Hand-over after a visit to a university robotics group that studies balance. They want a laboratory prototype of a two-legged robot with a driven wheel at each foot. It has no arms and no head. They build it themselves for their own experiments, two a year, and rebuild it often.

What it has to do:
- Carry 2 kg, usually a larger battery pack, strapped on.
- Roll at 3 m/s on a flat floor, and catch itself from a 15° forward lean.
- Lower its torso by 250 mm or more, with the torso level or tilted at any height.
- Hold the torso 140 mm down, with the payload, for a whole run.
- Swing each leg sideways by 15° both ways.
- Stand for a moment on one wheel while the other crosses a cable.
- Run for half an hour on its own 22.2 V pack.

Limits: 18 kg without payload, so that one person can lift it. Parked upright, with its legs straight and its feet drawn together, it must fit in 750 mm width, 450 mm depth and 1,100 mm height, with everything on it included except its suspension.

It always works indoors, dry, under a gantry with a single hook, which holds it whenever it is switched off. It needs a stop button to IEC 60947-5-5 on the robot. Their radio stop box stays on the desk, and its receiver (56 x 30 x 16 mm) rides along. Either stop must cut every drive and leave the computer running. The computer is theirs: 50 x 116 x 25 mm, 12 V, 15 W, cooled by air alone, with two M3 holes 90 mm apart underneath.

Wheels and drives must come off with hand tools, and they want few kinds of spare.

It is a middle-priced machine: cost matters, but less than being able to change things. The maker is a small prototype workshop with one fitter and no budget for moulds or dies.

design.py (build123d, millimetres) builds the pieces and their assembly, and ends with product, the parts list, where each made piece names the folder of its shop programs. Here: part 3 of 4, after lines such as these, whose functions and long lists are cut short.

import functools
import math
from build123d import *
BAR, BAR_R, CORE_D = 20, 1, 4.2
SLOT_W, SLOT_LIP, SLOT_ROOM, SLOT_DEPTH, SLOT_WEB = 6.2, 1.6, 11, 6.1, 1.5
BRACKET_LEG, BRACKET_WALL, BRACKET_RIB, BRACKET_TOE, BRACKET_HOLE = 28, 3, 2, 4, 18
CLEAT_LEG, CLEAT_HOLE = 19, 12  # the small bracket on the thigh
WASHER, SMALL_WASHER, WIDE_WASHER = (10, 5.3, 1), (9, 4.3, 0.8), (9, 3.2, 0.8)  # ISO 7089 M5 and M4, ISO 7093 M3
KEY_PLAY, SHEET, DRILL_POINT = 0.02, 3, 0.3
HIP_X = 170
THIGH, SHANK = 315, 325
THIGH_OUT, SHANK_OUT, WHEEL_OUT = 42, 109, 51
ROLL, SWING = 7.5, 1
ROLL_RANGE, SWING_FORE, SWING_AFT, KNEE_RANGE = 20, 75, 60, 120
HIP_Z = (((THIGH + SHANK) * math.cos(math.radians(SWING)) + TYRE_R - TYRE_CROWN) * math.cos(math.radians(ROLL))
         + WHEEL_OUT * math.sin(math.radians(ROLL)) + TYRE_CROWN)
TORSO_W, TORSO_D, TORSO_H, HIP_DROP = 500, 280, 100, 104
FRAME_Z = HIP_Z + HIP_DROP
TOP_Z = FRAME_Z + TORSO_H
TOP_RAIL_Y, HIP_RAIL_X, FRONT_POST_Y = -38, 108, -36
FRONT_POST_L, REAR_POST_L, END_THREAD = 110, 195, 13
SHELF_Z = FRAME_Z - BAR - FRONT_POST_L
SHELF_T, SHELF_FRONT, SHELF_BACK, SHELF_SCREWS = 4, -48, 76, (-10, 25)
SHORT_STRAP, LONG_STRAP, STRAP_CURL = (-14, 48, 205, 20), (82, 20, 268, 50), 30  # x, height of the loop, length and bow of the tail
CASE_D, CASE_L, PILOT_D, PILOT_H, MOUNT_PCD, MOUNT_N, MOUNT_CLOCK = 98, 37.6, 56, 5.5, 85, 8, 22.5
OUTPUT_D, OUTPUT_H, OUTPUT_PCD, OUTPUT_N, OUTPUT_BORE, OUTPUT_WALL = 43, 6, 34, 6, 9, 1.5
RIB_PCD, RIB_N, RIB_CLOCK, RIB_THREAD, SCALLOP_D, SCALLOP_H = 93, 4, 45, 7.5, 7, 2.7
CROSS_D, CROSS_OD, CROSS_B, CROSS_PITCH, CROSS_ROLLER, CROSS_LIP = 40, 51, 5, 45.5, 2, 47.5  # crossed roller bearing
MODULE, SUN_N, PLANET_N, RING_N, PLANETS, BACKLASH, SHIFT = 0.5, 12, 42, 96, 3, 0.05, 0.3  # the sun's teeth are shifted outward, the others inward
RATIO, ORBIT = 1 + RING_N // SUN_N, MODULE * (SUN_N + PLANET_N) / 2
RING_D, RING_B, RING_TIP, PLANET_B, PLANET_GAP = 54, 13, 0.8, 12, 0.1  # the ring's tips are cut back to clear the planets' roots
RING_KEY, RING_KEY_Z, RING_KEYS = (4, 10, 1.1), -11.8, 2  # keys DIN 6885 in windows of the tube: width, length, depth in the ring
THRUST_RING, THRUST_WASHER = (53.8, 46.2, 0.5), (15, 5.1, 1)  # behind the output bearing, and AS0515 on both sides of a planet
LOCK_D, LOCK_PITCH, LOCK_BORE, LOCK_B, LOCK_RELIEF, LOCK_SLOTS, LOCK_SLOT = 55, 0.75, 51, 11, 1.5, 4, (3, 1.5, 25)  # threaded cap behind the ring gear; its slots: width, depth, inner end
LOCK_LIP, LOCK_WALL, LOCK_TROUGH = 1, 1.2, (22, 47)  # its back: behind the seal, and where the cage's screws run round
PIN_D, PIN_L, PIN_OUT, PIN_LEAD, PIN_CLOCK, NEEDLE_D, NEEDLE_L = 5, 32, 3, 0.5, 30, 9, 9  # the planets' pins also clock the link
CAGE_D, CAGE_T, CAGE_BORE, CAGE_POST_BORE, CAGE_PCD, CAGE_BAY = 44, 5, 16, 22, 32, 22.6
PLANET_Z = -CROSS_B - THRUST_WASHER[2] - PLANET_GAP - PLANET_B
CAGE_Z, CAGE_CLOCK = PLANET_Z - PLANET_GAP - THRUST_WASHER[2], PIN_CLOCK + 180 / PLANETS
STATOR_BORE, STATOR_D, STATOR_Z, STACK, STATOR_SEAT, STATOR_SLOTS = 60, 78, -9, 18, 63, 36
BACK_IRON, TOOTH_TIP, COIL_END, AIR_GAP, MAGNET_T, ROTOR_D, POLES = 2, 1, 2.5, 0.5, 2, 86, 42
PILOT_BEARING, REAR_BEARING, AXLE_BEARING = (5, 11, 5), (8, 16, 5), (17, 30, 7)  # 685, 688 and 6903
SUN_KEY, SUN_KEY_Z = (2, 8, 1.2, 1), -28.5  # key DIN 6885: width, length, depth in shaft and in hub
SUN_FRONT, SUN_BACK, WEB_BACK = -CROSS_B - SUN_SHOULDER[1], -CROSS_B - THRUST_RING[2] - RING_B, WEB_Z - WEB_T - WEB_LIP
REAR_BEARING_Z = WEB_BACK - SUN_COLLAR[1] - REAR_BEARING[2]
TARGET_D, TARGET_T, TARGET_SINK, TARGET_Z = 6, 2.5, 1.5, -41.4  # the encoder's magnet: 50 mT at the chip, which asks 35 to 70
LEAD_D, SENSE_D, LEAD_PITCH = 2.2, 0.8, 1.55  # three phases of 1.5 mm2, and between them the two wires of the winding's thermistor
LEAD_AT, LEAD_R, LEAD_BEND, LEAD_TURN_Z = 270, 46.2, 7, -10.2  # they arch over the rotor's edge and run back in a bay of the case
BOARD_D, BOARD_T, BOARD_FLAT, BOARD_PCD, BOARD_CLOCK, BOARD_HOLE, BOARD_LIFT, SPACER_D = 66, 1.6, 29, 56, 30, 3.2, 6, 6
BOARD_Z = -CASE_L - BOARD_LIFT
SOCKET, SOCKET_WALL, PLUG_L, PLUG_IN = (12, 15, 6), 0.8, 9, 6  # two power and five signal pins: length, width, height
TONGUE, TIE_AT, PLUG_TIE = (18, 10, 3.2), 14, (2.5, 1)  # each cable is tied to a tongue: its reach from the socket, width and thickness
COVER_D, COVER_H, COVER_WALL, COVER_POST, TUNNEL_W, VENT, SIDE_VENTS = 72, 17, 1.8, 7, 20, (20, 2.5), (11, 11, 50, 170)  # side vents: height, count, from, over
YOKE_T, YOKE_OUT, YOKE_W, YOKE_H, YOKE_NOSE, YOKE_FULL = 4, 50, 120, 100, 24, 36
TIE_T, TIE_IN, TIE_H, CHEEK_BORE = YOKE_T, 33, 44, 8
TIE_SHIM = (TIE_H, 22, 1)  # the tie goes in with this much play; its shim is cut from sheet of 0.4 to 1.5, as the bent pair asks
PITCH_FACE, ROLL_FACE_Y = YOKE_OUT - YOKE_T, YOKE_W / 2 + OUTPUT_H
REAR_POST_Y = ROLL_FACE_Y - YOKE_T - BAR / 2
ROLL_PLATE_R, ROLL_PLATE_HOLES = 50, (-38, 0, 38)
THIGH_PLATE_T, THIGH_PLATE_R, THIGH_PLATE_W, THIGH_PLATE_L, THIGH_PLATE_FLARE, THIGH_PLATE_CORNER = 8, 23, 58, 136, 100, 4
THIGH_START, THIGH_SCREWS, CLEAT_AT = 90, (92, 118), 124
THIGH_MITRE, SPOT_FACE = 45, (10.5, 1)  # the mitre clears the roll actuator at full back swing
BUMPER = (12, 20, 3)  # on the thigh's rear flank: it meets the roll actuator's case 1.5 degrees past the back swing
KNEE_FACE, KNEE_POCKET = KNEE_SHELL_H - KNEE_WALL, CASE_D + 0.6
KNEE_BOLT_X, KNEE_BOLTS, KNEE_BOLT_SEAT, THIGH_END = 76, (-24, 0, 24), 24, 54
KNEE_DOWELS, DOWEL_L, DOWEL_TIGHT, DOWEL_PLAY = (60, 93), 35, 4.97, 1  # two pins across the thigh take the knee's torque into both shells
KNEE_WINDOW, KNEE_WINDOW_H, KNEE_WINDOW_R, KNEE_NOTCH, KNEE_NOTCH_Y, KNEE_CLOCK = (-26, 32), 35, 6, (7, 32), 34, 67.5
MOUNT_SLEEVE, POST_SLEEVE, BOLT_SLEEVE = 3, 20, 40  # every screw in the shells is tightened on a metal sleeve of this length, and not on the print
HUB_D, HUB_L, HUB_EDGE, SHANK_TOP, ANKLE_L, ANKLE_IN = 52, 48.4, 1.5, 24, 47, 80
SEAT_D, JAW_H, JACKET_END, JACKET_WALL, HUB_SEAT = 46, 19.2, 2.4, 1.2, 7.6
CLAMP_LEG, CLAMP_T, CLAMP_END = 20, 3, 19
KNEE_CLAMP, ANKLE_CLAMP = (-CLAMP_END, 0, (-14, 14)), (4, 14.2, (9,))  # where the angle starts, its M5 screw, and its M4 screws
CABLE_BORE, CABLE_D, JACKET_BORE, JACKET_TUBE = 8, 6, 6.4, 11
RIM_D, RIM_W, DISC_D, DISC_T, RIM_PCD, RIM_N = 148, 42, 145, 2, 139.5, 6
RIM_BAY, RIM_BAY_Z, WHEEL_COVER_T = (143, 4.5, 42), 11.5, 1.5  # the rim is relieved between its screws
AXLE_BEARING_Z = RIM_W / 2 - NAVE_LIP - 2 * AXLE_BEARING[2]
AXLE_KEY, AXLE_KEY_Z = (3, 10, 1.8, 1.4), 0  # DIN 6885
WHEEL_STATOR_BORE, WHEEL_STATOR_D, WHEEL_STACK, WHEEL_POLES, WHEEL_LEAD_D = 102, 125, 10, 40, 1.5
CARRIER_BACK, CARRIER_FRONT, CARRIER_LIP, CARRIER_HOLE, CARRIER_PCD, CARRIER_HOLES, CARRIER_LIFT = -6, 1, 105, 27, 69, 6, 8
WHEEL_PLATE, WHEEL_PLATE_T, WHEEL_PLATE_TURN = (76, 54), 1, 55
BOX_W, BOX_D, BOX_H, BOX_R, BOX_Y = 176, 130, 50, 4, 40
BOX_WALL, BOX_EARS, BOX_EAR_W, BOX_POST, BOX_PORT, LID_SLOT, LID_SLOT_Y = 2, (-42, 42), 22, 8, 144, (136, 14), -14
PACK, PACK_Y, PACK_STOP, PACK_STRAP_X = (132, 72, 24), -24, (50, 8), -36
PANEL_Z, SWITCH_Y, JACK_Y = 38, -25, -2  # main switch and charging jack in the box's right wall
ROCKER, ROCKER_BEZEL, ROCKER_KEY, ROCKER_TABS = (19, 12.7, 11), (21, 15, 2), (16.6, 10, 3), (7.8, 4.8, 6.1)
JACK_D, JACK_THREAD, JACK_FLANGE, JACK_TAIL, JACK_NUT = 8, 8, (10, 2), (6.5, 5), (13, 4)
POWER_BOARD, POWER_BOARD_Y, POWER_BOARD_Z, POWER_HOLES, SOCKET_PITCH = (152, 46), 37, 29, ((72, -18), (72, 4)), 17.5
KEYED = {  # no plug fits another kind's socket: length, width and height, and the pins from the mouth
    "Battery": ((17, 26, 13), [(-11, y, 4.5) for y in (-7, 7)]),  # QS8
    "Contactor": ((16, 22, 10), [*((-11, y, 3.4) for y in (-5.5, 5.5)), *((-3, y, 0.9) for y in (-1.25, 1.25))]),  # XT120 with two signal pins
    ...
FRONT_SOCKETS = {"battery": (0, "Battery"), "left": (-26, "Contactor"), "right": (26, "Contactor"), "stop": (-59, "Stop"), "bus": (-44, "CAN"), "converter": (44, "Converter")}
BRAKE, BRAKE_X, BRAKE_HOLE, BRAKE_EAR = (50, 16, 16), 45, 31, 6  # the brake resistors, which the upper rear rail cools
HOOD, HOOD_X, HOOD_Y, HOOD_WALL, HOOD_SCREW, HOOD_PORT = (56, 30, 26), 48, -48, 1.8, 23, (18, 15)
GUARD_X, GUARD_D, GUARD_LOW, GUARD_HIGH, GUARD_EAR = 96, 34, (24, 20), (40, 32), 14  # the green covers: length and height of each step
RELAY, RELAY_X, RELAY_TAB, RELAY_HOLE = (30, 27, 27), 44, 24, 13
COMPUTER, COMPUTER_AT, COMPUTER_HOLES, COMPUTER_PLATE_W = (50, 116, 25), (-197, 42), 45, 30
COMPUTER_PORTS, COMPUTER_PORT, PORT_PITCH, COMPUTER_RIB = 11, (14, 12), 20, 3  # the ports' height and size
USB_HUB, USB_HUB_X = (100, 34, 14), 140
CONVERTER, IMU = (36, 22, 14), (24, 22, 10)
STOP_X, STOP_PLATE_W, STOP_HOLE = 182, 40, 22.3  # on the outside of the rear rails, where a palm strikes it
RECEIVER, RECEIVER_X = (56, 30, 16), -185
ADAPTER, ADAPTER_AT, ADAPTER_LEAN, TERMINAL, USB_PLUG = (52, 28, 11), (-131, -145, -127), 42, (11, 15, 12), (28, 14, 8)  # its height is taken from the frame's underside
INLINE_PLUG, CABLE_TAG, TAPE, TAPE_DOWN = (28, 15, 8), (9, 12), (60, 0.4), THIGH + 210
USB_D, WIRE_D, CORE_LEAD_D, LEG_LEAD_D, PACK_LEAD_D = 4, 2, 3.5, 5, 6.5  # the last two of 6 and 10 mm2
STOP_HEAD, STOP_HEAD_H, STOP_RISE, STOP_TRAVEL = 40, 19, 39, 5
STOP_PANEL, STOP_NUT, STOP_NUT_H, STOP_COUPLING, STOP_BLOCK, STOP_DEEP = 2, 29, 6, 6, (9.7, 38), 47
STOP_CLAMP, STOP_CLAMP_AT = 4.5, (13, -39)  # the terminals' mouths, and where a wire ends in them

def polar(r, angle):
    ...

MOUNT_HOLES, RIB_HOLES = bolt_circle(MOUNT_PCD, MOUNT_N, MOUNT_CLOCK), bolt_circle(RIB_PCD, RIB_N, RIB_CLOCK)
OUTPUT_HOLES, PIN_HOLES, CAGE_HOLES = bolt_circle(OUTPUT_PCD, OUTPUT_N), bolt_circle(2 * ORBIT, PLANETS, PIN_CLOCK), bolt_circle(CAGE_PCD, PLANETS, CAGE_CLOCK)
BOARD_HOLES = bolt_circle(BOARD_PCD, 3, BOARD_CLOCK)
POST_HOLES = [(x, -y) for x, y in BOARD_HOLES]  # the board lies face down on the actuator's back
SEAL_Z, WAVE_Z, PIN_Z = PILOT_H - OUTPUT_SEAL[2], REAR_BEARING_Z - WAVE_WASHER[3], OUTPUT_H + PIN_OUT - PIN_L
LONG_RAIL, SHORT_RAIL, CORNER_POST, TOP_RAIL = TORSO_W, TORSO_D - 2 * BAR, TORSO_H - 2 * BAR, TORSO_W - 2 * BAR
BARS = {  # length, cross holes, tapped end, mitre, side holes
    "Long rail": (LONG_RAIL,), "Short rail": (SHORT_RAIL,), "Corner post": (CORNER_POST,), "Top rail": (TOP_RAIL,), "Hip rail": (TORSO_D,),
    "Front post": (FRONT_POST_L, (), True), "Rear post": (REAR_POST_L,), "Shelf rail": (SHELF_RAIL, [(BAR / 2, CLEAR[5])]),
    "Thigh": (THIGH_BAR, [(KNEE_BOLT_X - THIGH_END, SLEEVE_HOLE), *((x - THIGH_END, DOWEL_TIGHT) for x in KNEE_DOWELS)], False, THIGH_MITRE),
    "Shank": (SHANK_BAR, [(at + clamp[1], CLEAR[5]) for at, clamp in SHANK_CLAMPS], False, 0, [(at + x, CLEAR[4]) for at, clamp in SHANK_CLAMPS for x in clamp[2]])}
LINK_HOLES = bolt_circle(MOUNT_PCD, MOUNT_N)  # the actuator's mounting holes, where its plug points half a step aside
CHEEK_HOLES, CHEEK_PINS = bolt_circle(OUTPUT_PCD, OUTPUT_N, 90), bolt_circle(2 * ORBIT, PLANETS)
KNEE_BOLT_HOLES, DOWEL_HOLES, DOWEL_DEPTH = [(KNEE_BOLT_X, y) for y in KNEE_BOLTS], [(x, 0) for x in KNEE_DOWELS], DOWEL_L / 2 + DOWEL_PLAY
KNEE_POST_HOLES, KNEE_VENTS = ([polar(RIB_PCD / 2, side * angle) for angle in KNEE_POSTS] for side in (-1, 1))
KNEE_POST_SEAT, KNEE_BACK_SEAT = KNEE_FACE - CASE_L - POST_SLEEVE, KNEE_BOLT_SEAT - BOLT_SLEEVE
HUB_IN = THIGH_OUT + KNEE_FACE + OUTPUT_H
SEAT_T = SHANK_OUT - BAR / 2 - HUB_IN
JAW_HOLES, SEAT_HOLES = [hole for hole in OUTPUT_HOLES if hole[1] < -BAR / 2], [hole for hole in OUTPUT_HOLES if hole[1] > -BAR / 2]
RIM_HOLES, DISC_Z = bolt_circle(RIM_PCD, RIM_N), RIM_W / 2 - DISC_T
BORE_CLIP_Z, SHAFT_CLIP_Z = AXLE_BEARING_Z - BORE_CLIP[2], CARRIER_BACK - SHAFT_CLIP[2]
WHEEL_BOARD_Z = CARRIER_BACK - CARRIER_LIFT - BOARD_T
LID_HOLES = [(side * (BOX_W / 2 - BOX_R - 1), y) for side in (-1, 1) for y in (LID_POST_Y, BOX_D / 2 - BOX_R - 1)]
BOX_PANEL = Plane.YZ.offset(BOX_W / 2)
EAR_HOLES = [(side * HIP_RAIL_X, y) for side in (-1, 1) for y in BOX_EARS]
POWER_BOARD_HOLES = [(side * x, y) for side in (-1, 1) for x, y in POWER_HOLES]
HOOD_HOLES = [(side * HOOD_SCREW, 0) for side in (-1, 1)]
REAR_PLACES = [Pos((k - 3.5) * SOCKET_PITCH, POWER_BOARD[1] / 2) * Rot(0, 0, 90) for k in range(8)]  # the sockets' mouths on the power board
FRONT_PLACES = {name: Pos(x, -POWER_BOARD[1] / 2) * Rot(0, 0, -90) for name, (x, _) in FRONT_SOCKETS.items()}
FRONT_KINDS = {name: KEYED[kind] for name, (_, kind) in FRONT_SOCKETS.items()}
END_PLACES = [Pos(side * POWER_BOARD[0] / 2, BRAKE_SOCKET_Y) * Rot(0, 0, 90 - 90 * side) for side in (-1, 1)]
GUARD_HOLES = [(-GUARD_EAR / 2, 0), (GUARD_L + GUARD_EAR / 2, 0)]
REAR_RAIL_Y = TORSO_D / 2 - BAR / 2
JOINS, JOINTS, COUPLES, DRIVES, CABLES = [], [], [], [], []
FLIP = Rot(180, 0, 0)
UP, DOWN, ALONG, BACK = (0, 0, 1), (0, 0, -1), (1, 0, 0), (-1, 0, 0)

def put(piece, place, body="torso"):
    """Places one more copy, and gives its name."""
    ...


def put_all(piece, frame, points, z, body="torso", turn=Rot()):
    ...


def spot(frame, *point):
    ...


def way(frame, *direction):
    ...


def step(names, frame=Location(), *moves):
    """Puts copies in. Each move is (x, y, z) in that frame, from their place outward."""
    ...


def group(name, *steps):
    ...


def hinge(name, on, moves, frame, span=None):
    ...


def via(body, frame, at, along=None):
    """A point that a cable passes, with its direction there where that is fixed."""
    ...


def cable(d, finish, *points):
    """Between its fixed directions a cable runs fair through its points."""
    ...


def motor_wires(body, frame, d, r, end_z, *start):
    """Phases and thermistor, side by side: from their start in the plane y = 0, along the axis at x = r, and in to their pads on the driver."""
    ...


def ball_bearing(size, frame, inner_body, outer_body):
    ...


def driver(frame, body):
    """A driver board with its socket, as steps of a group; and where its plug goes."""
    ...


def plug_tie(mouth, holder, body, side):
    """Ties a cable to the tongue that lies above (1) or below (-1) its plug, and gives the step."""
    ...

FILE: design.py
def actuator(name, link, fixed, output, moving, turn, span):
    """One joint. link: the case's frame; output: how far the output is turned in it. Gives its group, and its plug's place."""
    case, carrier, rotor = link, link * Rot(0, 0, output), f"{name} rotor"
    first = output + PIN_CLOCK  # the first planet's place sets the phase of all teeth
    shaft = case * Rot(0, 0, 180 / SUN_N + RATIO * first)
    front, rear = put("Front housing", case, fixed), put("Rear housing", case, fixed)
    cross = [put("Output bearing inner ring", case * Pos(0, 0, -CROSS_B), moving), put("Output bearing outer ring", case * Pos(0, 0, -CROSS_B), fixed)]
    thrust = put("Thrust ring", case * Pos(0, 0, SUN_BACK + RING_B), fixed)
    ring, lock = (put(piece, case * Pos(0, 0, SUN_BACK), fixed) for piece in ("Ring gear", "Lock ring"))
    key_places = [case * place for place in PolarLocations(RING_D / 2 - RING_KEY[2], RING_KEYS)]
    ring_keys = [put("Ring key", place * Pos(0, 0, RING_KEY_Z) * Rot(0, 90, 0), fixed) for place in key_places]
    front_seal, rear_seal = put("Output seal", case * Pos(0, 0, PILOT_H) * FLIP, fixed), put("Rotor seal", case * Pos(0, 0, SUN_BACK + LOCK_LIP - LOCK_B), fixed)
    guide = put("Lead guide", case * Rot(0, 0, LEAD_AT), fixed)
    stator = [put(piece, case * Pos(0, 0, STATOR_Z), fixed) for piece in ("Stator core", "Stator windings")]
    flange, cage = put("Output", carrier, moving), put("Cage", carrier, moving)
    pins = put_all("Planet pin", carrier, PIN_HOLES, PIN_Z, moving)
    washers = [put_all("Thrust washer", carrier, PIN_HOLES, z, moving) for z in (-CROSS_B - THRUST_WASHER[2], CAGE_Z)]
    cage_screws = put_all("Cap screw M3x25", carrier, CAGE_HOLES, CAGE_Z - CAGE_T, moving, FLIP)
    pilot = ball_bearing(685, case * Pos(0, 0, -CROSS_B), rotor, moving)
    tail, wave = ball_bearing(688, case * Pos(0, 0, REAR_BEARING_Z), rotor, fixed), put("Wave washer", case * Pos(0, 0, WAVE_Z), fixed)
    sun, hub, magnets = put("Sun shaft", shaft, rotor), put("Rotor hub", shaft, rotor), put("Rotor ring", shaft * Pos(0, 0, STATOR_Z), rotor)
    key = put("Sun key", shaft * Pos(REAR_BEARING[0] / 2 - SUN_KEY[2], 0, SUN_KEY_Z) * Rot(0, 90, 0), rotor)
    holder, target = put("Magnet holder", shaft, rotor), put("Encoder magnet", shaft * Pos(0, 0, TARGET_Z), rotor)
    case_screws = put_all("Cap screw M2.5x8", case, RIB_HOLES, -SCALLOP_H, fixed)
    spacers = put_all("Spacer 6", case, POST_HOLES, BOARD_Z, fixed)
    board_steps, mouth = driver(case * Pos(0, 0, BOARD_Z) * FLIP, fixed)
    cover = put("Driver cover", case * Pos(0, 0, -CASE_L), fixed)
    cover_screws = put_all("Button screw M3x20", case, POST_HOLES, -CASE_L - COVER_H, fixed, FLIP)

    axis = case * turn
    hinge(name, fixed, moving, axis, span)  # the controller keeps the range; without power the joint swings free
    hinge(rotor, fixed, rotor, axis)
    planets = []
    for k in range(PLANETS):
        body, angle = f"{name} planet {k + 1}", first + 360 * k / PLANETS
        place = case * Pos(*polar(ORBIT, angle), PLANET_Z) * Rot(0, 0, angle * (1 - RING_N / PLANET_N))
        planet, needles = put("Planet", place, body), put("Needle bearing", place * Pos(0, 0, (PLANET_B - NEEDLE_L) / 2), body)
        planets += [group(body, step(planet), step(needles, case, (0, 0, 15))), step("@" + body, case, (0, 0, 40))]
        JOINS.append([needles, planet, "press"])
        hinge(body, moving, body, place * turn)
        COUPLES.append({"follows": body, "drive": name, "ratio": -RING_N / PLANET_N, "between": [planet, ring], "planet": True})
    COUPLES.append({"follows": rotor, "drive": name, "ratio": RATIO, "between": [sun, planet], "planet": True})
    # 0.127 N m an ampere: 1.6 N m rated and 3.8 peak at the rotor, times 9, less 5 per cent in gears and seals; the speed is that at 22.2 V.
    # The three planets share the load, 420 N each at peak torque: under 350 MPa at the sun's tooth roots, and 1300 on its flanks.
    DRIVES.append({"joint": name, "by": [stator[0], magnets], "rated": 13.7, "peak": 32, "speed": 1080, "brake": False})
    JOINS.extend([
        *([piece, front, "glue"] for piece in (stator[0], guide, *ring_keys)), [front_seal, front, "press"], [rear_seal, lock, "press"], *([pin, cage, how] for pin in pins for how in ("press", "glue")),
        [pilot[1], flange, "press"], [tail[0], sun, "press"], [hub, sun, "glue"], [magnets, hub, "glue"], [holder, sun, "glue"], [target, holder, "glue"]])

    arch, head = LEAD_R - LEAD_BEND, STATOR_Z + COIL_END - LEAD_TURN_Z
    reach = math.sqrt(LEAD_BEND ** 2 - head ** 2)  # the wires rise from a coil's head in one arc
    motor_wires(fixed, case * Rot(0, 0, LEAD_AT), LEAD_D, LEAD_R, BOARD_Z + LEAD_D / 2,
                (arch - reach, STATOR_Z + COIL_END, (head, 0, reach)), (arch, LEAD_TURN_Z + LEAD_BEND, ALONG), (LEAD_R, LEAD_TURN_Z, DOWN))

    # Before the lock ring shuts the gear room, teeth, needles and crossed rollers get 3 g of lithium-complex EP grease, NLGI 2
    behind, ahead = (0, 0, -55), (0, 0, 35)
    return group(
        name, step(front), *(step(names, case, behind) for names in (cross, thrust, ring)), *(step(piece, place, (8, 0, 0), behind) for piece, place in zip(ring_keys, key_places)),
        step(stator, case, behind), step(guide, case, behind), step(front_seal, case, ahead),
        group(f"{name} output", step(flange), step(pilot, case, behind)), step(f"@{name} output", case, ahead),
        group(f"{name} carrier", step(cage), step(pins, case, ahead), step(washers[1], case, ahead), *planets, step(washers[0], case, ahead)),
        step(f"@{name} carrier", case, behind), step(cage_screws, case, behind),
        group(f"{name} cap", step(lock), step(rear_seal, case, ahead)), step(f"@{name} cap", case, behind),
        group(rotor, step(sun), step(tail, case, behind), step(key, shaft, (8, 0, 0)), step(hub, case, ahead), step(magnets, case, ahead), step(holder, case, behind), step(target, case, behind)),
        step("@" + rotor, case, behind),
        group(f"{name} back", step(rear), step(wave, case, (0, 0, 45))), step(f"@{name} back", case, behind), step(case_screws, case, ahead),
        step(spacers, case, behind), group(f"{name} driver", *board_steps), step(f"@{name} driver", case, behind), step(cover, case, behind), step(cover_screws, case, behind),
        plug_tie(mouth, cover, fixed, 1)), mouth


M5X8, M3X10 = "Button screw M5x8", "Countersunk screw M3x10"
RAIL_NUTS = {}  # the slot nuts that are slid into each length of profile before it is fitted


def bar(piece, start, along, body="torso", frame=Location(), across=None):
    place = frame * Location(Plane(start, z_dir=along, x_dir=across or (UP if along[2] == 0 else (1, 0, 0))))
    name = put(piece, place, body)
    RAIL_NUTS[name] = (place, BARS[piece][0], [])
    return name


def slot_screw(rail, face, thick, body="torso", screw=M5X8, turn=0):
    """A screw through something of that thickness into a nut in a rail's slot. face: on the rail, z outward and x along the slot."""
    RAIL_NUTS[rail][2].append(put("Slot nut", face * Pos(0, 0, -SLOT_LIP), body))
    return put(screw, face * Pos(0, 0, thick) * Rot(0, 0, turn), body)


def washer_screws(rail, faces, thick, away):
    """The steps for screws through 4 mm: with a washer, an M5 x 10 fills its nut and stays off the slot's floor."""
    washers = [put("Washer M5", face * Pos(0, 0, thick)) for face in faces]
    screws = [slot_screw(rail, face, thick + WASHER[2], screw="Button screw M5x10") for face in faces]
    return [step(names, faces[0], (0, 0, away)) for names in (washers, screws)]


def loaded(rail):
    """The steps that lay a rail down and slide its nuts in."""
    place, length, nuts = RAIL_NUTS[rail]
    return [step(rail), *([step(nuts, place, (0, 0, length))] if nuts else [])]


class Frame:
    """The torso's rails and brackets. A bracket is screwed to its first rail on the bench, and to its second in place."""

    def __init__(self):
        self.bench, self.later = {}, {}

    def bracket(self, first, second, corner, along_first, along_second, hole=BRACKET_HOLE):
        place = Location(Plane(corner, x_dir=along_first, z_dir=along_second))
        side = place * Rot(0, 90, 0)
        on_first = place * Pos(hole, 0, 0) * Rot(0, 0, 0 if hole == BRACKET_HOLE else 90)
        bracket = put("Corner bracket", place)
        self.bench.setdefault(first, []).extend([step(bracket, place, (0, 0, 15)), step(slot_screw(first, on_first, BRACKET_WALL), place, (0, 0, 15))])
        on_second = side * Pos(-BRACKET_HOLE, 0, 0)
        aside = math.copysign(2 * BAR, Vector(way(side, 0, 1, 0)).dot(Vector(corner) - Vector(0, 0, TOP_Z - TORSO_H / 2)))
        self.later.setdefault((first, second), []).append(step(slot_screw(second, on_second, BRACKET_WALL), side, (0, 0, BRACKET_LEG), (0, aside, 0)))

    def ready(self, rail):
        return group(f"{rail} set", *loaded(rail), *self.bench.get(rail, []))

    def fit(self, rail, move):
        return [self.ready(rail), step(f"@{rail} set", Location(), move)]

    def screws(self, rail):
        return [s for (first, _), steps in self.later.items() if first == rail for s in steps]


SIDES = (-1, 1)  # left and right in the front view
frame, rails = Frame(), {}


def place_frame():
    end, edge = TORSO_W / 2 - BAR / 2, REAR_RAIL_Y
    for tier, z in (("low", FRAME_Z + BAR / 2), ("high", TOP_Z - BAR / 2)):
        for s in SIDES:
            rails[tier, "long", s] = bar("Long rail", (-LONG_RAIL / 2, s * edge, z), (1, 0, 0))
            rails[tier, "short", s] = bar("Short rail", (s * end, -SHORT_RAIL / 2, z), (0, 1, 0))
    for sx in SIDES:
        for sy in SIDES:
            post = rails["post", sx, sy] = bar("Corner post", (sx * end, sy * edge, FRAME_Z + BAR), UP)
            for tier, z, toward in (("low", FRAME_Z + BAR, UP), ("high", TOP_Z - BAR, DOWN)):
                frame.bracket(rails[tier, "long", sy], post, (sx * (end - BAR / 2), sy * edge, z), (-sx, 0, 0), toward)
                frame.bracket(rails[tier, "short", sx], post, (sx * end, sy * (edge - BAR / 2), z), (0, -sy, 0), toward)
    rails["top"] = bar("Top rail", (-TOP_RAIL / 2, TOP_RAIL_Y, TOP_Z - BAR / 2), (1, 0, 0))
    for s in SIDES:
        x = s * HIP_RAIL_X
        frame.bracket(rails["top"], rails["high", "short", s], (s * TOP_RAIL / 2, TOP_RAIL_Y - BAR / 2, TOP_Z - BAR / 2), (-s, 0, 0), (0, -1, 0))
        hip = rails["hip", s] = bar("Hip rail", (x, -TORSO_D / 2, FRAME_Z - BAR / 2), (0, 1, 0))
        for sy in SIDES:
            for flank in SIDES:
                frame.bracket(hip, rails["low", "long", sy], (x + flank * BAR / 2, sy * edge, FRAME_Z), DOWN, (flank, 0, 0), BAR / 2)
        for name, y, length in (("Front post", FRONT_POST_Y, FRONT_POST_L), ("Rear post", REAR_POST_Y, REAR_POST_L)):
            post = rails[name, s] = bar(name, (x, y, FRAME_Z - BAR - length), UP)
            for flank in SIDES:
                frame.bracket(post, hip, (x, y + flank * BAR / 2, FRAME_Z - BAR), DOWN, (0, flank, 0))
        rails["shelf", s] = bar("Shelf rail", (x, FRONT_POST_Y - BAR / 2, SHELF_Z - BAR / 2), (0, 1, 0))
        frame.bracket(rails["shelf", s], rails["Rear post", s], (x, REAR_POST_Y - BAR / 2, SHELF_Z - BAR), (0, -1, 0), DOWN)


def frame_order():
    """Once every nut is known: the order of the frame, with the shelf."""
    world, above, below = Location(), (0, 0, 100), (0, 0, -200)
    shelf = put("Shelf", Pos(0, 0, SHELF_Z))
    shelf_screws = [entry for s in SIDES for entry in washer_screws(rails["shelf", s], [Pos(s * HIP_RAIL_X, y, SHELF_Z) * Rot(0, 0, 90) for y in SHELF_SCREWS], SHELF_T, 20)]
    end_screws = [put("Button screw M5x30", Pos(s * HIP_RAIL_X, FRONT_POST_Y, SHELF_Z - BAR) * FLIP) for s in SIDES]
    straps = [put(name, Pos(size[0], 0, SHELF_Z)) for name, size in (("Short strap", SHORT_STRAP), ("Long strap", LONG_STRAP))]
    JOINS.extend([strap, shelf, "tie"] for strap in straps)  # each closes on itself by hook and loop
    front = rails["low", "long", -1]
    order = [frame.ready(front), step(f"@{front} set")]
    for s in SIDES:
        order += frame.fit(rails["post", s, -1], above) + frame.fit(rails["low", "short", s], (s * 60, 0, 0)) + frame.fit(rails["post", s, 1], above)
    order += frame.fit(rails["low", "long", 1], (0, 60, 0))
    for tier in ("low", "high"):
        members = [rails[tier, kind, s] for kind in ("long", "short") for s in SIDES]
        order += [s for rail in members for s in frame.fit(rail, above) if tier == "high"] + [s for rail in members for s in frame.screws(rail)]
    order += frame.fit(rails["top"], above) + frame.screws(rails["top"])
    for rail in (rails[kind, s] for kind in ("hip", "Front post", "Rear post") for s in SIDES):
        order += frame.fit(rail, below) + frame.screws(rail)
    left, right = (rails["shelf", s] for s in SIDES)
    order += [group("shelf", step(shelf), *frame.fit(left, below), *frame.fit(right, below), *shelf_screws), step("@shelf", world, below)]
    return order + frame.screws(left) + frame.screws(right) + [step(end_screws, world, (0, 0, -40))] + [{"put": [strap], "in_place": "threaded"} for strap in straps]

def hub_motor(side, place, shank):
    """One wheel with its motor. Its lead is drawn through axle and ankle hub on the bench, before it gets its inner plug. Gives its group, and that plug's place."""
    name = f"{side} wheel"
    axle, nave = put("Axle", place, shank), put("Wheel nave", place, name)
    bearings = [ball_bearing(6903, place * Pos(0, 0, AXLE_BEARING_Z + k * AXLE_BEARING[2]), shank, name) for k in (1, 0)]
    bore_clip, shaft_clip = put("Bore circlip", place * Pos(0, 0, BORE_CLIP_Z), name), put("Shaft circlip", place * Pos(0, 0, SHAFT_CLIP_Z), shank)
    key = put("Axle key", place * Pos(AXLE_BEARING[0] / 2 - AXLE_KEY[2], 0, AXLE_KEY_Z) * Rot(0, 90, 0), shank)
    carrier = put("Stator carrier", place, shank)
    stator = [put(piece, place * Pos(0, 0, WHEEL_STACK / 2), shank) for piece in ("Wheel stator core", "Wheel stator windings")]
    spacers = put_all("Spacer 8", place, BOARD_HOLES, CARRIER_BACK - CARRIER_LIFT, shank)
    board_steps, mouth = driver(place * Pos(0, 0, WHEEL_BOARD_Z), shank)
    board_screws = put_all("Button screw M3x16", place, BOARD_HOLES, WHEEL_BOARD_Z, shank, FLIP)
    rim, tyre, magnets = put("Rim", place, name), put("Tyre", place, name), put("Wheel rotor ring", place * Pos(0, 0, WHEEL_STACK / 2), name)
    cover_z = -DISC_Z - WHEEL_COVER_T
    cover, target = (put(piece, place * Pos(0, 0, cover_z), name) for piece in ("Wheel cover", "Encoder magnet"))
    plate = put("Wheel plate", place * Pos(0, 0, cover_z - WHEEL_PLATE_T) * Rot(0, 0, WHEEL_PLATE_TURN), name)
    outer, inner = (put_all("Button screw M3x6", place, RIM_HOLES, z, name, turn) for z, turn in ((RIM_W / 2, Rot()), (cover_z, FLIP)))
    JOINS.extend([
        *([ring, seat, "press"] for pair in bearings for ring, seat in zip(pair, (axle, nave))), [bore_clip, nave, "snap"], [shaft_clip, axle, "snap"],
        [stator[0], carrier, "glue"], [magnets, rim, "glue"], [tyre, rim, "glue"], [target, cover, "glue"], [plate, cover, "glue"]])
    DRIVES.append({"joint": name, "by": [stator[0], magnets], "rated": 3, "peak": 7, "speed": 3800, "brake": False})  # direct drive; 6.1 m/s at 22.2 V, and the rated torque up to 4 m/s at 18 V
    coils = WHEEL_STATOR_D / 2 - TOOTH_TIP - 4
    motor_wires(shank, place * Rot(0, 0, -LEAD_AT), WHEEL_LEAD_D, coils, WHEEL_BOARD_Z - WHEEL_LEAD_D / 2, (coils, -WHEEL_STACK / 2 - COIL_END, DOWN))
    inside, outside = (0, 0, -45), (0, 0, 45)
    return group(
        name, step(nave), *(step(pair, place, inside) for pair in bearings), step(bore_clip, place, inside), step(axle, place, outside), step(key, place, (2, 0, 0), inside),
        group(f"{name} stator", step(carrier), step(stator, place, outside)), step(f"@{name} stator", place, inside), step(shaft_clip, place, inside), step(spacers, place, inside),
        group(f"{name} driver", *board_steps), step(f"@{name} driver", place, inside), step(board_screws, place, inside),
        group(f"{name} rim", step(rim), step(magnets, place, outside), step(tyre, place, (0, 0, 60))), step(f"@{name} rim", place, (0, 0, -60)), step(outer, place, outside),
        group(f"{name} cover", step(cover), step(plate, place, inside), step(target, place, outside)), step(f"@{name} cover", place, inside), step(inner, place, inside)), mouth


ROLL_FACE = Location(Plane((0, ROLL_FACE_Y, HIP_Z), x_dir=ALONG, z_dir=(0, -1, 0)))


def place_hips():
    """Both roll actuators on their plate. Gives the order, and their plugs' places."""
    order, plugs, ahead = [step(put("Roll plate", ROLL_FACE))], [], (0, 0, 20)
    for s, side in zip(SIDES, ("left", "right")):
        case = ROLL_FACE * Pos(s * HIP_X, 0) * Rot(0, 0, 90)
        clock = 180 + s * 90 - s * ROLL - PIN_CLOCK  # the pins point as the yoke's holes do
        roll, plug = actuator(f"{side} roll", case, "torso", clock, f"{side} hip", Rot() if s > 0 else FLIP, [ROLL - ROLL_RANGE, ROLL + ROLL_RANGE])
        order += [roll, step(f"@{side} roll", case, (0, 0, -20)), step(put_all(M3X10, case, MOUNT_HOLES, YOKE_T), case, ahead)]
        plugs.append(plug)
    screws = [entry for s in SIDES for entry in washer_screws(rails["Rear post", s], [ROLL_FACE * Pos(s * HIP_RAIL_X, y, YOKE_T) * FLIP * Rot(0, 0, 90) for y in ROLL_PLATE_HOLES], YOKE_T, 20)]
    return [group("hips", *order), step("@hips", ROLL_FACE, (0, 0, -120)), *screws], plugs


def shank_clamp(joint, hub_in, sizes, name, body):
    """The jacket and the angle at one end of the shank. joint: on the shank's middle line, z outward. Gives the steps that fit them, and those of the screws."""
    start, top, sides = sizes
    hub, angle = put(f"{name} hub", joint * Pos(0, 0, hub_in - SHANK_OUT), body), put(f"{name} clamp", joint * Location(Plane((start, 0, 0), x_dir=(0, 1, 0), z_dir=ALONG)), body)
    JOINS.append([angle, hub, "glue"])
    heel = BAR / 2 + CLAMP_T
    return ([group(f"{body} {name.lower()}", step(hub), step(angle, joint, (0, 0, -50))), step(f"@{body} {name.lower()}", joint, (0, 0, 50))],
            [step([put("Cap screw M4x30", joint * Pos(x, heel) * Rot(-90, 0, 0), body) for x in sides], joint, (0, 50, 0)), step(put("Button screw M5x30", joint * Pos(top, 0, heel), body), joint, (0, 0, 50))])


def place_leg(s, roll_plug):
    """One leg, from the roll actuator's output down. Gives its order, and the frames that its cables need."""
    side = "left" if s < 0 else "right"
    hip_body, thigh_body, shank_body = (f"{side} {link}" for link in ("hip", "thigh", "shank"))
    centre = Pos(s * HIP_X, 0, HIP_Z)
    hip = centre * Rot(0, s * ROLL, 0) * Rot(0, 0, 90 - 90 * s)  # x outward, z up
    outward = lambda base, out, down=0: base * Location(Plane((out, 0, -down), x_dir=UP, z_dir=(1, 0, 0)))  # z outward, x up
    leg = hip * Rot(-s * SWING, 0, 0)
    forward = Rot() if s < 0 else FLIP  # positive angles swing the foot forward
    ahead, behind = (0, 0, 20), (0, 0, -20)

    # hip roll: the rear screws are tightened through the front holes, with a hex driver 2.5 x 150
    yoke, tie = put("Hip yoke", hip, hip_body), put("Yoke tie", centre * Pos(0, TIE_SHIM[2] / 2) * Rot(0, s * ROLL + 90 + 90 * s, 0), hip_body)
    cheeks = centre * Rot(0, s * ROLL, 0) * Rot(90, 0, 0)  # z forward
    shim = put("Yoke shim", cheeks * Pos(0, 0, YOKE_W / 2 - YOKE_T - TIE_SHIM[2]), hip_body)
    rear_screws = put_all("Button screw M4x16", cheeks, CHEEK_HOLES, YOKE_T + TIE_T - YOKE_W / 2, hip_body)
    front_screws = put_all("Button screw M5x10", cheeks, CHEEK_HOLES, YOKE_W / 2, hip_body)
    order = [step(yoke, cheeks, (0, 0, 130)), step(tie, hip, (0, 0, -80)), step(rear_screws, cheeks, ahead), step(shim, hip, (0, 0, -80)), step(front_screws, cheeks, ahead)]

    # hip pitch
    pitch_face = outward(hip, PITCH_FACE)
    pitch, pitch_plug = actuator(f"{side} pitch", pitch_face * Rot(0, 0, s * MOUNT_CLOCK), hip_body, -s * (MOUNT_CLOCK + SWING), thigh_body, forward, [-SWING_AFT - SWING, SWING_FORE - SWING])
    order += [pitch, step(f"@{side} pitch", hip, (-OUTPUT_H - PIN_OUT - 1, 0, 0), (0, 0, -120)), step(put_all(M3X10, pitch_face, LINK_HOLES, YOKE_T, hip_body), pitch_face, ahead)]

    # thigh
    root = outward(leg, PITCH_FACE + OUTPUT_H)
    thigh = bar("Thigh", (THIGH_OUT, 0, THIGH_END - THIGH), UP, thigh_body, leg)
    thigh_plate = put("Thigh plate", root, thigh_body)
    plate_screws = [slot_screw(thigh, root * Pos(-x, 0, 0), THIGH_PLATE_T - SPOT_FACE[1], thigh_body, "Button screw M5x12") for x in THIGH_SCREWS]
    cleats = []
    for flank in SIDES:
        place = root * Location(Plane((-CLEAT_AT, flank * BAR / 2, 0), x_dir=(0, flank, 0), z_dir=DOWN))
        cleats += [step(put("Thigh cleat", place, thigh_body), place, ahead),
                   step(slot_screw(thigh, place * Pos(0, 0, BAR / 2) * Rot(0, 90, 0) * Rot(0, 0, 90), BRACKET_WALL, thigh_body), place, (20, 0, 0)),
                   step(put("Button screw M5x10", place * Pos(CLEAT_HOLE, 0, BRACKET_WALL), thigh_body), place, ahead)]
    joint = outward(leg, THIGH_OUT, THIGH)
    dowels = put_all("Dowel pin", joint, DOWEL_HOLES, -DOWEL_L / 2, thigh_body)
    pad = outward(leg, THIGH_OUT, THIGH_START + (BAR + BUMPER[0]) / 2) * Rot(s * 90, 0, 0) * Pos(0, 0, BAR / 2)
    bumper = put("Bumper", pad, thigh_body)
    JOINS.extend([[bumper, thigh, "glue"], *([dowel, thigh, "press"] for dowel in dowels)])
    order += [group(f"{side} thigh", *loaded(thigh), step(dowels, root, (0, 0, 35)), step(bumper, pad, ahead), step(thigh_plate, root, ahead), step(plate_screws, root, ahead), *cleats), step(f"@{side} thigh", root, (0, 0, 60)),
              step(put_all("Button screw M4x16", root, OUTPUT_HOLES, THIGH_PLATE_T, thigh_body), root, ahead)]

    # knee
    knee_face = joint * Pos(0, 0, KNEE_FACE)
    knee, knee_plug = actuator(f"{side} knee", knee_face * Rot(0, 0, -s * KNEE_CLOCK), thigh_body, s * KNEE_CLOCK, shank_body, forward, [-KNEE_RANGE, 0])
    shell, cover = put("Knee shell", joint, thigh_body), put("Left knee cover" if s < 0 else "Knee cover", joint, thigh_body)
    posts = [(x, s * y) for x, y in KNEE_POST_HOLES]
    sleeves = put_all("Spacer 3", knee_face, LINK_HOLES, 0, thigh_body)
    JOINS.extend([sleeve, shell, "press"] for sleeve in sleeves)

    def screwed(washer, screw, holes, seat, out):
        return [step(put_all(piece, joint, holes, seat + out * z, thigh_body, Rot() if out > 0 else FLIP), joint, (0, 0, out * 40)) for piece, z in ((washer, 0), (screw, SMALL_WASHER[2]))]

    order += [group(f"{side} knee unit", knee, step(f"@{side} knee"), group(f"{side} shell", step(shell), step(sleeves, joint, ahead)), step(f"@{side} shell", joint, (0, 0, 70)),
                    *screwed("Wide washer M3", "Button screw M3x10", LINK_HOLES, KNEE_FACE + MOUNT_SLEEVE, 1)),
              step(f"@{side} knee unit", joint, (0, 0, 70)), step(cover, joint, (0, 0, -40)),
              step(put_all("Spacer 20", joint, posts, KNEE_POST_SEAT, thigh_body) + put_all("Threaded spacer 40", joint, KNEE_BOLT_HOLES, KNEE_BACK_SEAT, thigh_body), joint, (0, 0, -50)),
              *screwed("Wide washer M3", "Button screw M3x25", posts, KNEE_POST_SEAT, -1),
              *screwed("Washer M4", "Button screw M4x10", KNEE_BOLT_HOLES, KNEE_BACK_SEAT, -1), *screwed("Washer M4", "Button screw M4x10", KNEE_BOLT_HOLES, KNEE_BOLT_SEAT, 1)]

    # shank
    # Six M4 screws on aluminium hold 46 N m by friction, and the planets' pins stand behind them. At peak torque the jaw asks 0.9 kN of one M4.
    seat = outward(leg, HUB_IN, THIGH)
    jacket, screws = shank_clamp(outward(leg, SHANK_OUT, THIGH), HUB_IN, KNEE_CLAMP, "Knee", shank_body)
    shank = bar("Shank", (SHANK_OUT, 0, ANKLE_CLAMP[0] - THIGH - SHANK), UP, shank_body, leg)
    order += [step(put("Knee seat", seat, shank_body), joint, ahead),
              step(put_all("Cap screw M4x16", seat, SEAT_HOLES, HUB_SEAT, shank_body) + put_all("Cap screw M4x40", seat, JAW_HOLES, SEAT_T + JAW_H, shank_body), joint, (0, 0, 50)),
              *jacket, step(shank, leg, (0, 0, -100)), *screws]

    # wheel
    wheel_place = outward(leg, WHEEL_OUT, THIGH + SHANK)
    wheel, wheel_plug = hub_motor(side, wheel_place, shank_body)
    hinge(f"{side} wheel", shank_body, f"{side} wheel", wheel_place * forward)
    jacket, screws = shank_clamp(outward(leg, SHANK_OUT, THIGH + SHANK), ANKLE_IN, ANKLE_CLAMP, "Ankle", shank_body)
    order += [group(f"{side} foot", wheel, step(f"@{side} wheel"), *jacket), step(f"@{side} foot", leg, (0, 0, -30)), *screws]
    return order, dict(side=side, frame=leg, shank=shank, axle=wheel_place, roll=roll_plug, pitch=pitch_plug, knee=knee_plug, wheel=wheel_plug)


BOX_PLACE = Pos(0, BOX_Y, FRAME_Z)
BOARD_PLACE, LID_TOP = BOX_PLACE * Pos(0, POWER_BOARD_Y, POWER_BOARD_Z), BOX_PLACE * Pos(0, 0, BOX_H + BOX_WALL)
REAR_MOUTHS = [BOARD_PLACE * Pos(0, 0, BOARD_T) * place for place in REAR_PLACES]
FRONT_MOUTHS = {name: BOARD_PLACE * Pos(0, 0, BOARD_T) * place for name, place in FRONT_PLACES.items()}
END_MOUTHS = [BOARD_PLACE * Pos(0, 0, BOARD_T) * place for place in END_PLACES]
BRAKE_PLACES = [Pos(s * BRAKE_X, TORSO_D / 2, TOP_Z - BAR / 2) * Rot(-90, 0, 0) for s in SIDES]
SWITCH_PLACE, JACK_PLACE = (BOX_PLACE * Location(BOX_PANEL) * Pos(y, PANEL_Z) for y in (SWITCH_Y, JACK_Y))
STOP_PLACE = Pos(STOP_X, TORSO_D / 2, FRAME_Z + TORSO_H / 2) * Rot(-90, 0, 0)
ADAPTER_PLACE = Pos(0, 0, FRAME_Z) * Pos(*ADAPTER_AT) * Rot(0, ADAPTER_LEAN - 90, 0) * Rot(90, 0, 0)  # x runs up it, to the terminal


def place_electrics():
    world, above, tapping = Location(), (0, 0, 25), "Tapping screw"
    box, pack = put("Power box", BOX_PLACE), put("Battery pack", BOX_PLACE * Pos(0, PACK_Y, BOX_WALL))
    board, lid = put("Power board", BOARD_PLACE), put("Box lid", BOX_PLACE * Pos(0, 0, BOX_H))
    mouths = [*(("Drive", mouth) for mouth in REAR_MOUTHS), *(("Brake", mouth) for mouth in END_MOUTHS), *((FRONT_SOCKETS[name][1], mouth) for name, mouth in FRONT_MOUTHS.items())]
    sockets, plugs = ([put(f"{kind} {part}", mouth) for kind, mouth in mouths] for part in ("socket", "plug"))
    hoods = [LID_TOP * Pos(s * HOOD_X, HOOD_Y) for s in SIDES]
    modules = [put(piece, place) for piece, place in zip(("Inertial sensor", "Converter"), hoods)]
    strap, switch = put("Pack strap", BOX_PLACE * Pos(PACK_STRAP_X, PACK_Y)), put("Main switch", SWITCH_PLACE)
    jack, nut = put("Charging jack", JACK_PLACE), put("Thin nut M8x1", JACK_PLACE * Pos(0, 0, -BOX_WALL) * FLIP)
    JOINS.extend([[strap, pack, "tie"], [strap, box, "tie"], [switch, box, "snap"]])  # the strap closes by hook and loop, and the switch has spring lugs
    # The modules stick on foam tape, and plugs are held by their spring contacts
    JOINS.extend([*([module, lid, "glue"] for module in modules), *([socket, board, "solder"] for socket in sockets), *([plug, socket, "press"] for plug, socket in zip(plugs, sockets))])
    order = []
    for place in BRAKE_PLACES:
        order += [step(put("Brake resistor", place), place, above), step([slot_screw(rails["high", "long", 1], place * Pos(s * BRAKE_HOLE, 0), SHEET) for s in SIDES], place, above)]
    order += [
        group("power", step(box), step(pack, world, (0, 0, 60)), {"put": [strap], "in_place": "threaded"}, step([switch, jack], world, (25, 0, 0)), step(nut, world, (-15, 0, 0)),
              group("power board", step(board), step(sockets, world, above), step(plugs[-len(FRONT_MOUTHS):], world, (0, -20, 0))), step("@power board", world, above),
              step(put_all(tapping, BOARD_PLACE, POWER_BOARD_HOLES, BOARD_T), world, above), *(step(plug, mouth, (20, 0, 0)) for plug, mouth in zip(plugs[len(REAR_MOUTHS):], END_MOUTHS)),
              group("lid", step(lid), step(modules, world, above), step([put("Hood", place) for place in hoods], world, above),
                    step([screw for place in hoods for screw in put_all(tapping, place, HOOD_HOLES, -BOX_WALL, turn=FLIP)], world, (0, 0, -15))),
              step("@lid", world, above), step(put_all(tapping, LID_TOP, LID_HOLES, 0), world, above)),
        step("@power", world, (0, 0, 120)),
        step([slot_screw(rails["hip", -1 if x < 0 else 1], BOX_PLACE * Pos(x, y) * Rot(0, 0, 90), SHEET) for x, y in EAR_HOLES], world, above), step(plugs[:len(REAR_MOUTHS)], world, (0, 20, 0)),
        *(plug_tie(mouth, box, "torso", -1) for mouth in REAR_MOUTHS)]
    for s, guard in zip(SIDES, ("Left guard", "Right guard")):
        place = Pos(s * GUARD_X, TOP_RAIL_Y, TOP_Z)
        tab = place * Pos(s * RELAY_HOLE, 0) * Rot(0, 0, 90 - 90 * s)
        order += [step(put("Contactor", tab), world, above), step(slot_screw(rails["top"], tab, SHEET), world, above), step(put(guard, place), world, (0, 0, 40)),
                  step([slot_screw(rails["top"], place * Pos(s * x, y), SHEET) for x, y in GUARD_HOLES], world, above)]
    under = Pos(*COMPUTER_AT, TOP_Z)
    order += [group("computer", step(put("Computer plate", under)), step(put("Computer", under * Pos(0, 0, SHEET)), world, above),
                    step(put_all("Cap screw M3x8", under, [(0, s * COMPUTER_HOLES) for s in SIDES], 0, turn=FLIP), world, (0, 0, -15))), step("@computer", world, above),
              step([slot_screw(rail, Pos(COMPUTER_AT[0], y, TOP_Z), SHEET) for rail, y in ((rails["top"], TOP_RAIL_Y), (rails["high", "long", 1], REAR_RAIL_Y))], world, above)]
    hub = put("USB hub", Pos(USB_HUB_X, TOP_RAIL_Y, TOP_Z - BAR - USB_HUB[2]))
    receiver = put("Stop receiver", Pos(RECEIVER_X, TOP_RAIL_Y, TOP_Z - BAR - RECEIVER[2]))
    JOINS.extend([module, rails["top"], "glue"] for module in (hub, receiver))  # foam tape
    panel = STOP_PLACE * Pos(0, 0, SHEET)
    JOINTS.append({"name": "stop", "type": "slide", "on": "torso", "moves": "stop head", "at": spot(panel, 0, 0, STOP_RISE), "axis": way(panel, *DOWN), "range": [0, STOP_TRAVEL]})  # it latches inside, and is twisted to let go
    feet = [(rails[tier, "long", 1], STOP_PLACE * Pos(0, y)) for tier, y in (("low", (TORSO_H - BAR) / 2), ("high", (BAR - TORSO_H) / 2))]
    order += [step([hub, receiver], world, (0, 0, -20)),
              group("stop", step(put("Stop plate", STOP_PLACE)), step([put("Stop button body", panel), put("Stop button head", panel, "stop head")], panel, (0, 0, 30)),
                    step(put("Stop button nut", STOP_PLACE * Pos(0, 0, STOP_PANEL)), panel, (0, 0, -30)),
                    step(put("Stop button contacts", panel), panel, (0, 0, -20))), step("@stop", panel, (0, 0, 60)),
              step([slot_screw(rail, foot, SHEET) for rail, foot in feet], panel, above)]
    return order


# ================================================================ Cables

TORSO = Pos(0, 0, FRAME_Z)
# How each cable hangs, in the torso's frame; x is measured outward on the leg's side.
PITCH_WAY = [(86, 143, 34), (117, 122, 34), (134, 50, 33), (176, 10, 6)]
ROLL_WAY = [(50, 158, 32), (105, 170, 14), (160, 164, -14), (218, 156, -18), (244, 116, -20), (220, 78, -20), (182, 88, -20)]
WHEEL_WAY = [(66, 150, 42), (108, 144, 48), (140, 85, 46), (138, 34, 12), (128, 10, -45), (125, -4, -104)]
KNEE_WAY = {-1: [(36, 170, 42), (130, 186, 44), (215, 172, 32), (262, 152, -8), (288, 140, -85), (289, 124, -205), (266, 112, -322), (226, 100, -386)],
            1: [(2, 158, 26), (-40, 186, -16), (-92, 176, -56), (-78, 152, -104), (-22, 146, -136), (18, 132, -200), (80, 122, -245), (138, 118, -305)]}
LOOP_WAY = {-1: [(124, -20, -160), (109, -45, -253), (73, -65, -372), (62, -70, -440), (115, -58, -510), (230, -38, -542)],
            1: [(128, 4, -160), (150, 18, -230), (150, 38, -294), (156, 92, -372), (214, 84, -470), (240, 32, -550)]}
BUS_WAY = [(-96, -152, -57), (-99, -156, -1), (-109, -140, 33), (-128, -98, 43), (-130, -40, 34), (-116, 4, 58), (-86, 12, 82), (-56, 20, 82)]
USB_WAY = [(-262, 86, 114), (-298, 86, 74), (-319, 70, -30), (-328, 30, -129), (-308, -50, -187), (-264, -100, -217), (-221, -130, -214)]
HUB_WAY = [(-258, 62, 112), (-290, 94, 72), (-300, 114, 10), (-306, 92, -110), (-292, 40, -168), (-274, -2, -186), (-266, -22, -160), (-278, 4, -138), (-290, 50, -122), (-282, 78, -66),
           (-216, 106, -36), (-192, 96, 10), (-152, 64, 62), (-80, 60, 76), (50, 68, 84), (122, 46, 62), (156, 16, 64)]
SENSOR_WAY = [(112, -78, 66), (78, -118, 36), (26, -148, 14), (-18, -138, -9), (-58, -88, -4), (-92, -48, 30), (-98, -4, 58), (-76, 18, 60)]
SUPPLY_WAY = [(49, 28, 70), (14, 44, 78), (-90, 40, 62), (-135, 50, 78)]
RECEIVER_WAY = [(-72, 30, 70), (-100, 30, 58), (-135, 24, 46), (-168, 8, 56)]
BRAKE_WAY = [(102, 82, 44), (88, 104, 62), (68, 138, 67)]


def hanging(points, s=1, body="torso"):
    return [via(body, TORSO, (s * x, y, z)) for x, y, z in points]


def leaving(mouth, body="torso", aside=0, size=SOCKET):
    """Where a cable leaves its plug."""
    return via(body, mouth, (PLUG_L, aside, size[2] / 2), ALONG)


def entering(mouth, body="torso", aside=0):
    return via(body, mouth, (PLUG_L, aside, SOCKET[2] / 2), BACK)


def tied(mouth, body="torso"):
    """From a plug straight along its tongue."""
    return [via(body, mouth, (reach, 0, SOCKET[2] / 2), ALONG) for reach in (PLUG_L, TONGUE[0])]


def rising(name, aside=0):
    """From a plug at the power board's front edge up through the slot in the lid."""
    mouth, size, reach = FRONT_MOUTHS[name], FRONT_KINDS[name][0], POWER_BOARD_Y - POWER_BOARD[1] / 2 - LID_SLOT_Y
    return [leaving(mouth, aside=aside, size=size), via("torso", mouth, (reach, aside, size[2] / 2 + reach - PLUG_L), UP)]


def reverse(points):
    return [(body, at, along and -along) for body, at, along in reversed(points)]


def lay_leg_cables(s, leg):
    """One cable from the power board to each drive. Gives the order of what sits on them."""
    hip, thigh, shank = (f"{leg['side']} {link}" for link in ("hip", "thigh", "shank"))
    knee, roll, wheel, pitch = (tied(mouth) for mouth in (REAR_MOUTHS[4:] if s > 0 else REAR_MOUTHS[3::-1]))
    cable(CABLE_D, "black rubber", *roll, *hanging(ROLL_WAY, s), *reverse(tied(leg["roll"])))
    cable(CABLE_D, "black rubber", *pitch, *hanging(PITCH_WAY, s), *reverse(tied(leg["pitch"], hip)))
    cable(CABLE_D, "black rubber", *knee, *hanging(KNEE_WAY[s][:-2], s), *hanging(KNEE_WAY[s][-2:], s, thigh),
          via(thigh, leg["knee"], (PLUG_L + 20, 0, SOCKET[2] / 2), BACK), entering(leg["knee"], thigh))

    loop, beside = hanging(LOOP_WAY[s], s, thigh), SHANK_OUT + (BAR + CABLE_D) / 2
    plug = Location(Plane(loop[2][1], x_dir=loop[3][1] - loop[1][1], z_dir=(loop[3][1] - loop[1][1]).cross(Vector(1, 0, 0))))
    upper, mated, lower = (via(thigh, plug, (k * INLINE_PLUG[0] / 2, 0, 0), ALONG) for k in (-1, 0, 1))
    ankle, bend = ANKLE_IN + ANKLE_L - WHEEL_OUT + 2 * CABLE_D, 4 * CABLE_D
    cable(CABLE_D, "black rubber", *wheel, *hanging(WHEEL_WAY + LOOP_WAY[s][:1], s), loop[1], upper, mated)
    cable(CABLE_D, "black rubber", mated, lower, loop[3], *hanging(LOOP_WAY[s][4:], s, shank),
          *(via(shank, leg["frame"], (beside, 0, rise - TAPE_DOWN), DOWN) for rise in (TAPE[0], 0)),
          via(shank, leg["axle"], (bend, 0, ankle + bend), BACK), via(shank, leg["axle"], (0, 0, ankle), DOWN), via(shank, leg["axle"], (0, 0, 0), DOWN))
    tag = plug * Pos(INLINE_PLUG[0] / 2 + CABLE_TAG[1] / 2, 0, 0)
    cable(CABLE_TAG[0], "white plastic", *(via(thigh, tag, (x, 0, 0), ALONG) for x in (0, CABLE_TAG[1])))
    d, axle, lead_z = WHEEL_LEAD_D, leg["axle"], WHEEL_BOARD_Z + BOARD_T + SOCKET[2] / 2
    for k, colour in enumerate(("red", "black", "white")):
        y, back, r, turn = (k - 1) * 1.1 * d, BOARD_FLAT + PLUG_L, SOCKET[1] / 2 + d / 2, 3.2 * d
        cable(d, f"{colour} rubber", via(shank, axle, (-d, y, 0), DOWN), via(shank, axle, (-d, y, lead_z + turn), DOWN), via(shank, axle, (turn - d, y, lead_z), ALONG),
              via(shank, axle, (back - 12 + y, y - 2 * r, lead_z), ALONG), via(shank, axle, (back, y - 2 * r, lead_z), ALONG), via(shank, axle, (back + r - y, -r, lead_z), (0, 1, 0)),
              entering(leg["wheel"], shank, -y))
    tape = put("Tape wrap", leg["frame"] * Pos(SHANK_OUT, 0, TAPE[0] / 2 - TAPE_DOWN), shank)
    JOINS.append([tape, leg["shank"], "glue"])
    return [step(put("Inline plug", plug, thigh), Location(), (0, -100, 0)), {"put": [tape], "in_place": "wound"}]


def lay_torso_cables():
    pack, port = BOX_PLACE * Pos(0, PACK_Y, BOX_WALL + PACK[2]), Pos(COMPUTER_AT[0], COMPUTER_AT[1], TOP_Z + SHEET + COMPUTER_PORTS)
    hub, panel = Pos(USB_HUB_X, TOP_RAIL_Y, TOP_Z - BAR - USB_HUB[2] / 2), STOP_PLACE * Pos(0, 0, SHEET)
    sensor, converter = (LID_TOP * Pos(s * HOOD_X, HOOD_Y + size[1] / 2, size[2] / 2) for s, size in zip(SIDES, (IMU, CONVERTER)))
    inward, outward = (0, -1, 0), (0, 1, 0)
    for s, colour in zip(SIDES, ("red", "black")):
        cable(PACK_LEAD_D, f"{colour} rubber", leaving(FRONT_MOUTHS["battery"], aside=s * PACK_LEAD_D, size=KEYED["Battery"][0]), via("torso", pack, (s * PACK_LEAD_D, -10, 0), (0, -1, -1)))
        for place, y, deep in ((SWITCH_PLACE, SWITCH_Y, ROCKER[2] + ROCKER_TABS[2]), (JACK_PLACE, JACK_Y, JACK_THREAD + JACK_TAIL[1])):
            start = BOX_W / 2 - deep - (PANEL_Z - BOX_WALL - PACK[2])
            cable(WIRE_D, f"{colour} rubber", via("torso", pack, (start, y - PACK_Y + s * WIRE_D, 0), UP), via("torso", place, (s * WIRE_D, 0, -deep), UP))
        relay = Pos(s * (GUARD_X + RELAY_X), TOP_RAIL_Y, TOP_Z)
        for d, aside in ((LEG_LEAD_D, -LEG_LEAD_D), (CORE_LEAD_D, 0), (LEG_LEAD_D, LEG_LEAD_D)):  # to the contact, the coil's pair, and back from the contact
            cable(d, "black rubber", *rising("left" if s < 0 else "right", s * aside), *hanging([(58, 32, 92 - aside), (112, 24, 110 - aside)], s),
                  via("torso", relay, (0, RELAY[1] / 2, RELAY[2] / 2 - aside), inward))
        cable(WIRE_D, "yellow rubber", *rising("stop", (1.5 + s / 2) * 1.25 * WIRE_D), *hanging([(-30, 34, 68 - s * 2), (60, 58, 62 - s * 2), (126, 64, 62 - s * 4), (168, 70, 55 - s * 18)]),
              via("torso", panel, (0, s * (STOP_BLOCK[1] / 2 + 5 * WIRE_D), STOP_CLAMP_AT[1] - 5 * WIRE_D), UP),
              *(via("torso", panel, (0, s * y, STOP_CLAMP_AT[1]), (0, -s, 0)) for y in (STOP_BLOCK[1] / 2, STOP_CLAMP_AT[0])))
    for s, mouth, place in zip(SIDES, END_MOUTHS, BRAKE_PLACES):  # two cores to each brake resistor
        for colour, side in (("red", 1), ("black", -1)):
            gap = side * LEAD_D
            cable(LEAD_D, f"{colour} rubber", leaving(mouth, aside=s * gap, size=KEYED["Brake"][0]), *hanging([(x - gap, y, z) for x, y, z in BRAKE_WAY], s),
                  via("torso", place, (s * (BRAKE[0] / 3 - gap), BRAKE[1] / 2, BRAKE[2] / 2), inward))
    receiver = Pos(RECEIVER_X, TOP_RAIL_Y + RECEIVER[1] / 2, TOP_Z - BAR - RECEIVER[2] / 2)
    for k, colour in enumerate(("red", "#6b3a1c", "black")):
        gap = 1.25 * WIRE_D * k
        cable(WIRE_D, f"{colour} rubber", *rising("stop", -gap), *hanging([(x, y, z - gap) for x, y, z in RECEIVER_WAY]), via("torso", receiver, (0, 0, WIRE_D - gap), inward))
    cable(CORE_LEAD_D, "red rubber", *rising("converter"), *(via("torso", converter, (FRONT_SOCKETS["converter"][0] - HOOD_X, y, 4), inward) for y in (11.5, 0)))
    cable(CORE_LEAD_D, "red rubber", via("torso", converter, (CORE_LEAD_D, 0, 2), outward), *hanging(SUPPLY_WAY), via("torso", port, (COMPUTER[0] / 2, PORT_PITCH, 0), BACK))
    cable(USB_D, "black rubber", via("torso", port, (3 - COMPUTER[0] / 2, PORT_PITCH, 0), BACK), *hanging(HUB_WAY), via("torso", hub, (20, USB_HUB[1] / 2, 0), inward))
    cable(USB_D, "grey rubber", via("torso", hub, (-20, -USB_HUB[1] / 2, 0), inward), *hanging(SENSOR_WAY), via("torso", sensor, (0, 0, 0), inward))
    cable(USB_D, "black rubber", via("torso", port, (3 - COMPUTER[0] / 2, 2 * PORT_PITCH, 0), BACK), *hanging(USB_WAY), via("torso", ADAPTER_PLACE, (-ADAPTER[0] / 2 - USB_PLUG[0], 0, 0), ALONG),
          via("torso", ADAPTER_PLACE, (-ADAPTER[0] / 2 - 2, 0, 0), ALONG))
    cable(CORE_LEAD_D, "black rubber", via("torso", ADAPTER_PLACE, (ADAPTER[0] / 2 + TERMINAL[0], 0, 0), ALONG), *hanging(BUS_WAY), *reverse(rising("bus")))
    adapter, terminal = put("Bus adapter", ADAPTER_PLACE), put("Bus terminal", ADAPTER_PLACE * Pos(ADAPTER[0] / 2, 0, 0))
    plug = put("USB plug", ADAPTER_PLACE * Pos(-ADAPTER[0] / 2, 0, 0))
    JOINS.append([plug, adapter, "press"])  # held by the socket's springs; the adapter itself hangs on its two cables
    return [step([adapter, terminal], Location(), (0, -100, 0)), step(plug, ADAPTER_PLACE, (-30, 0, 0))]
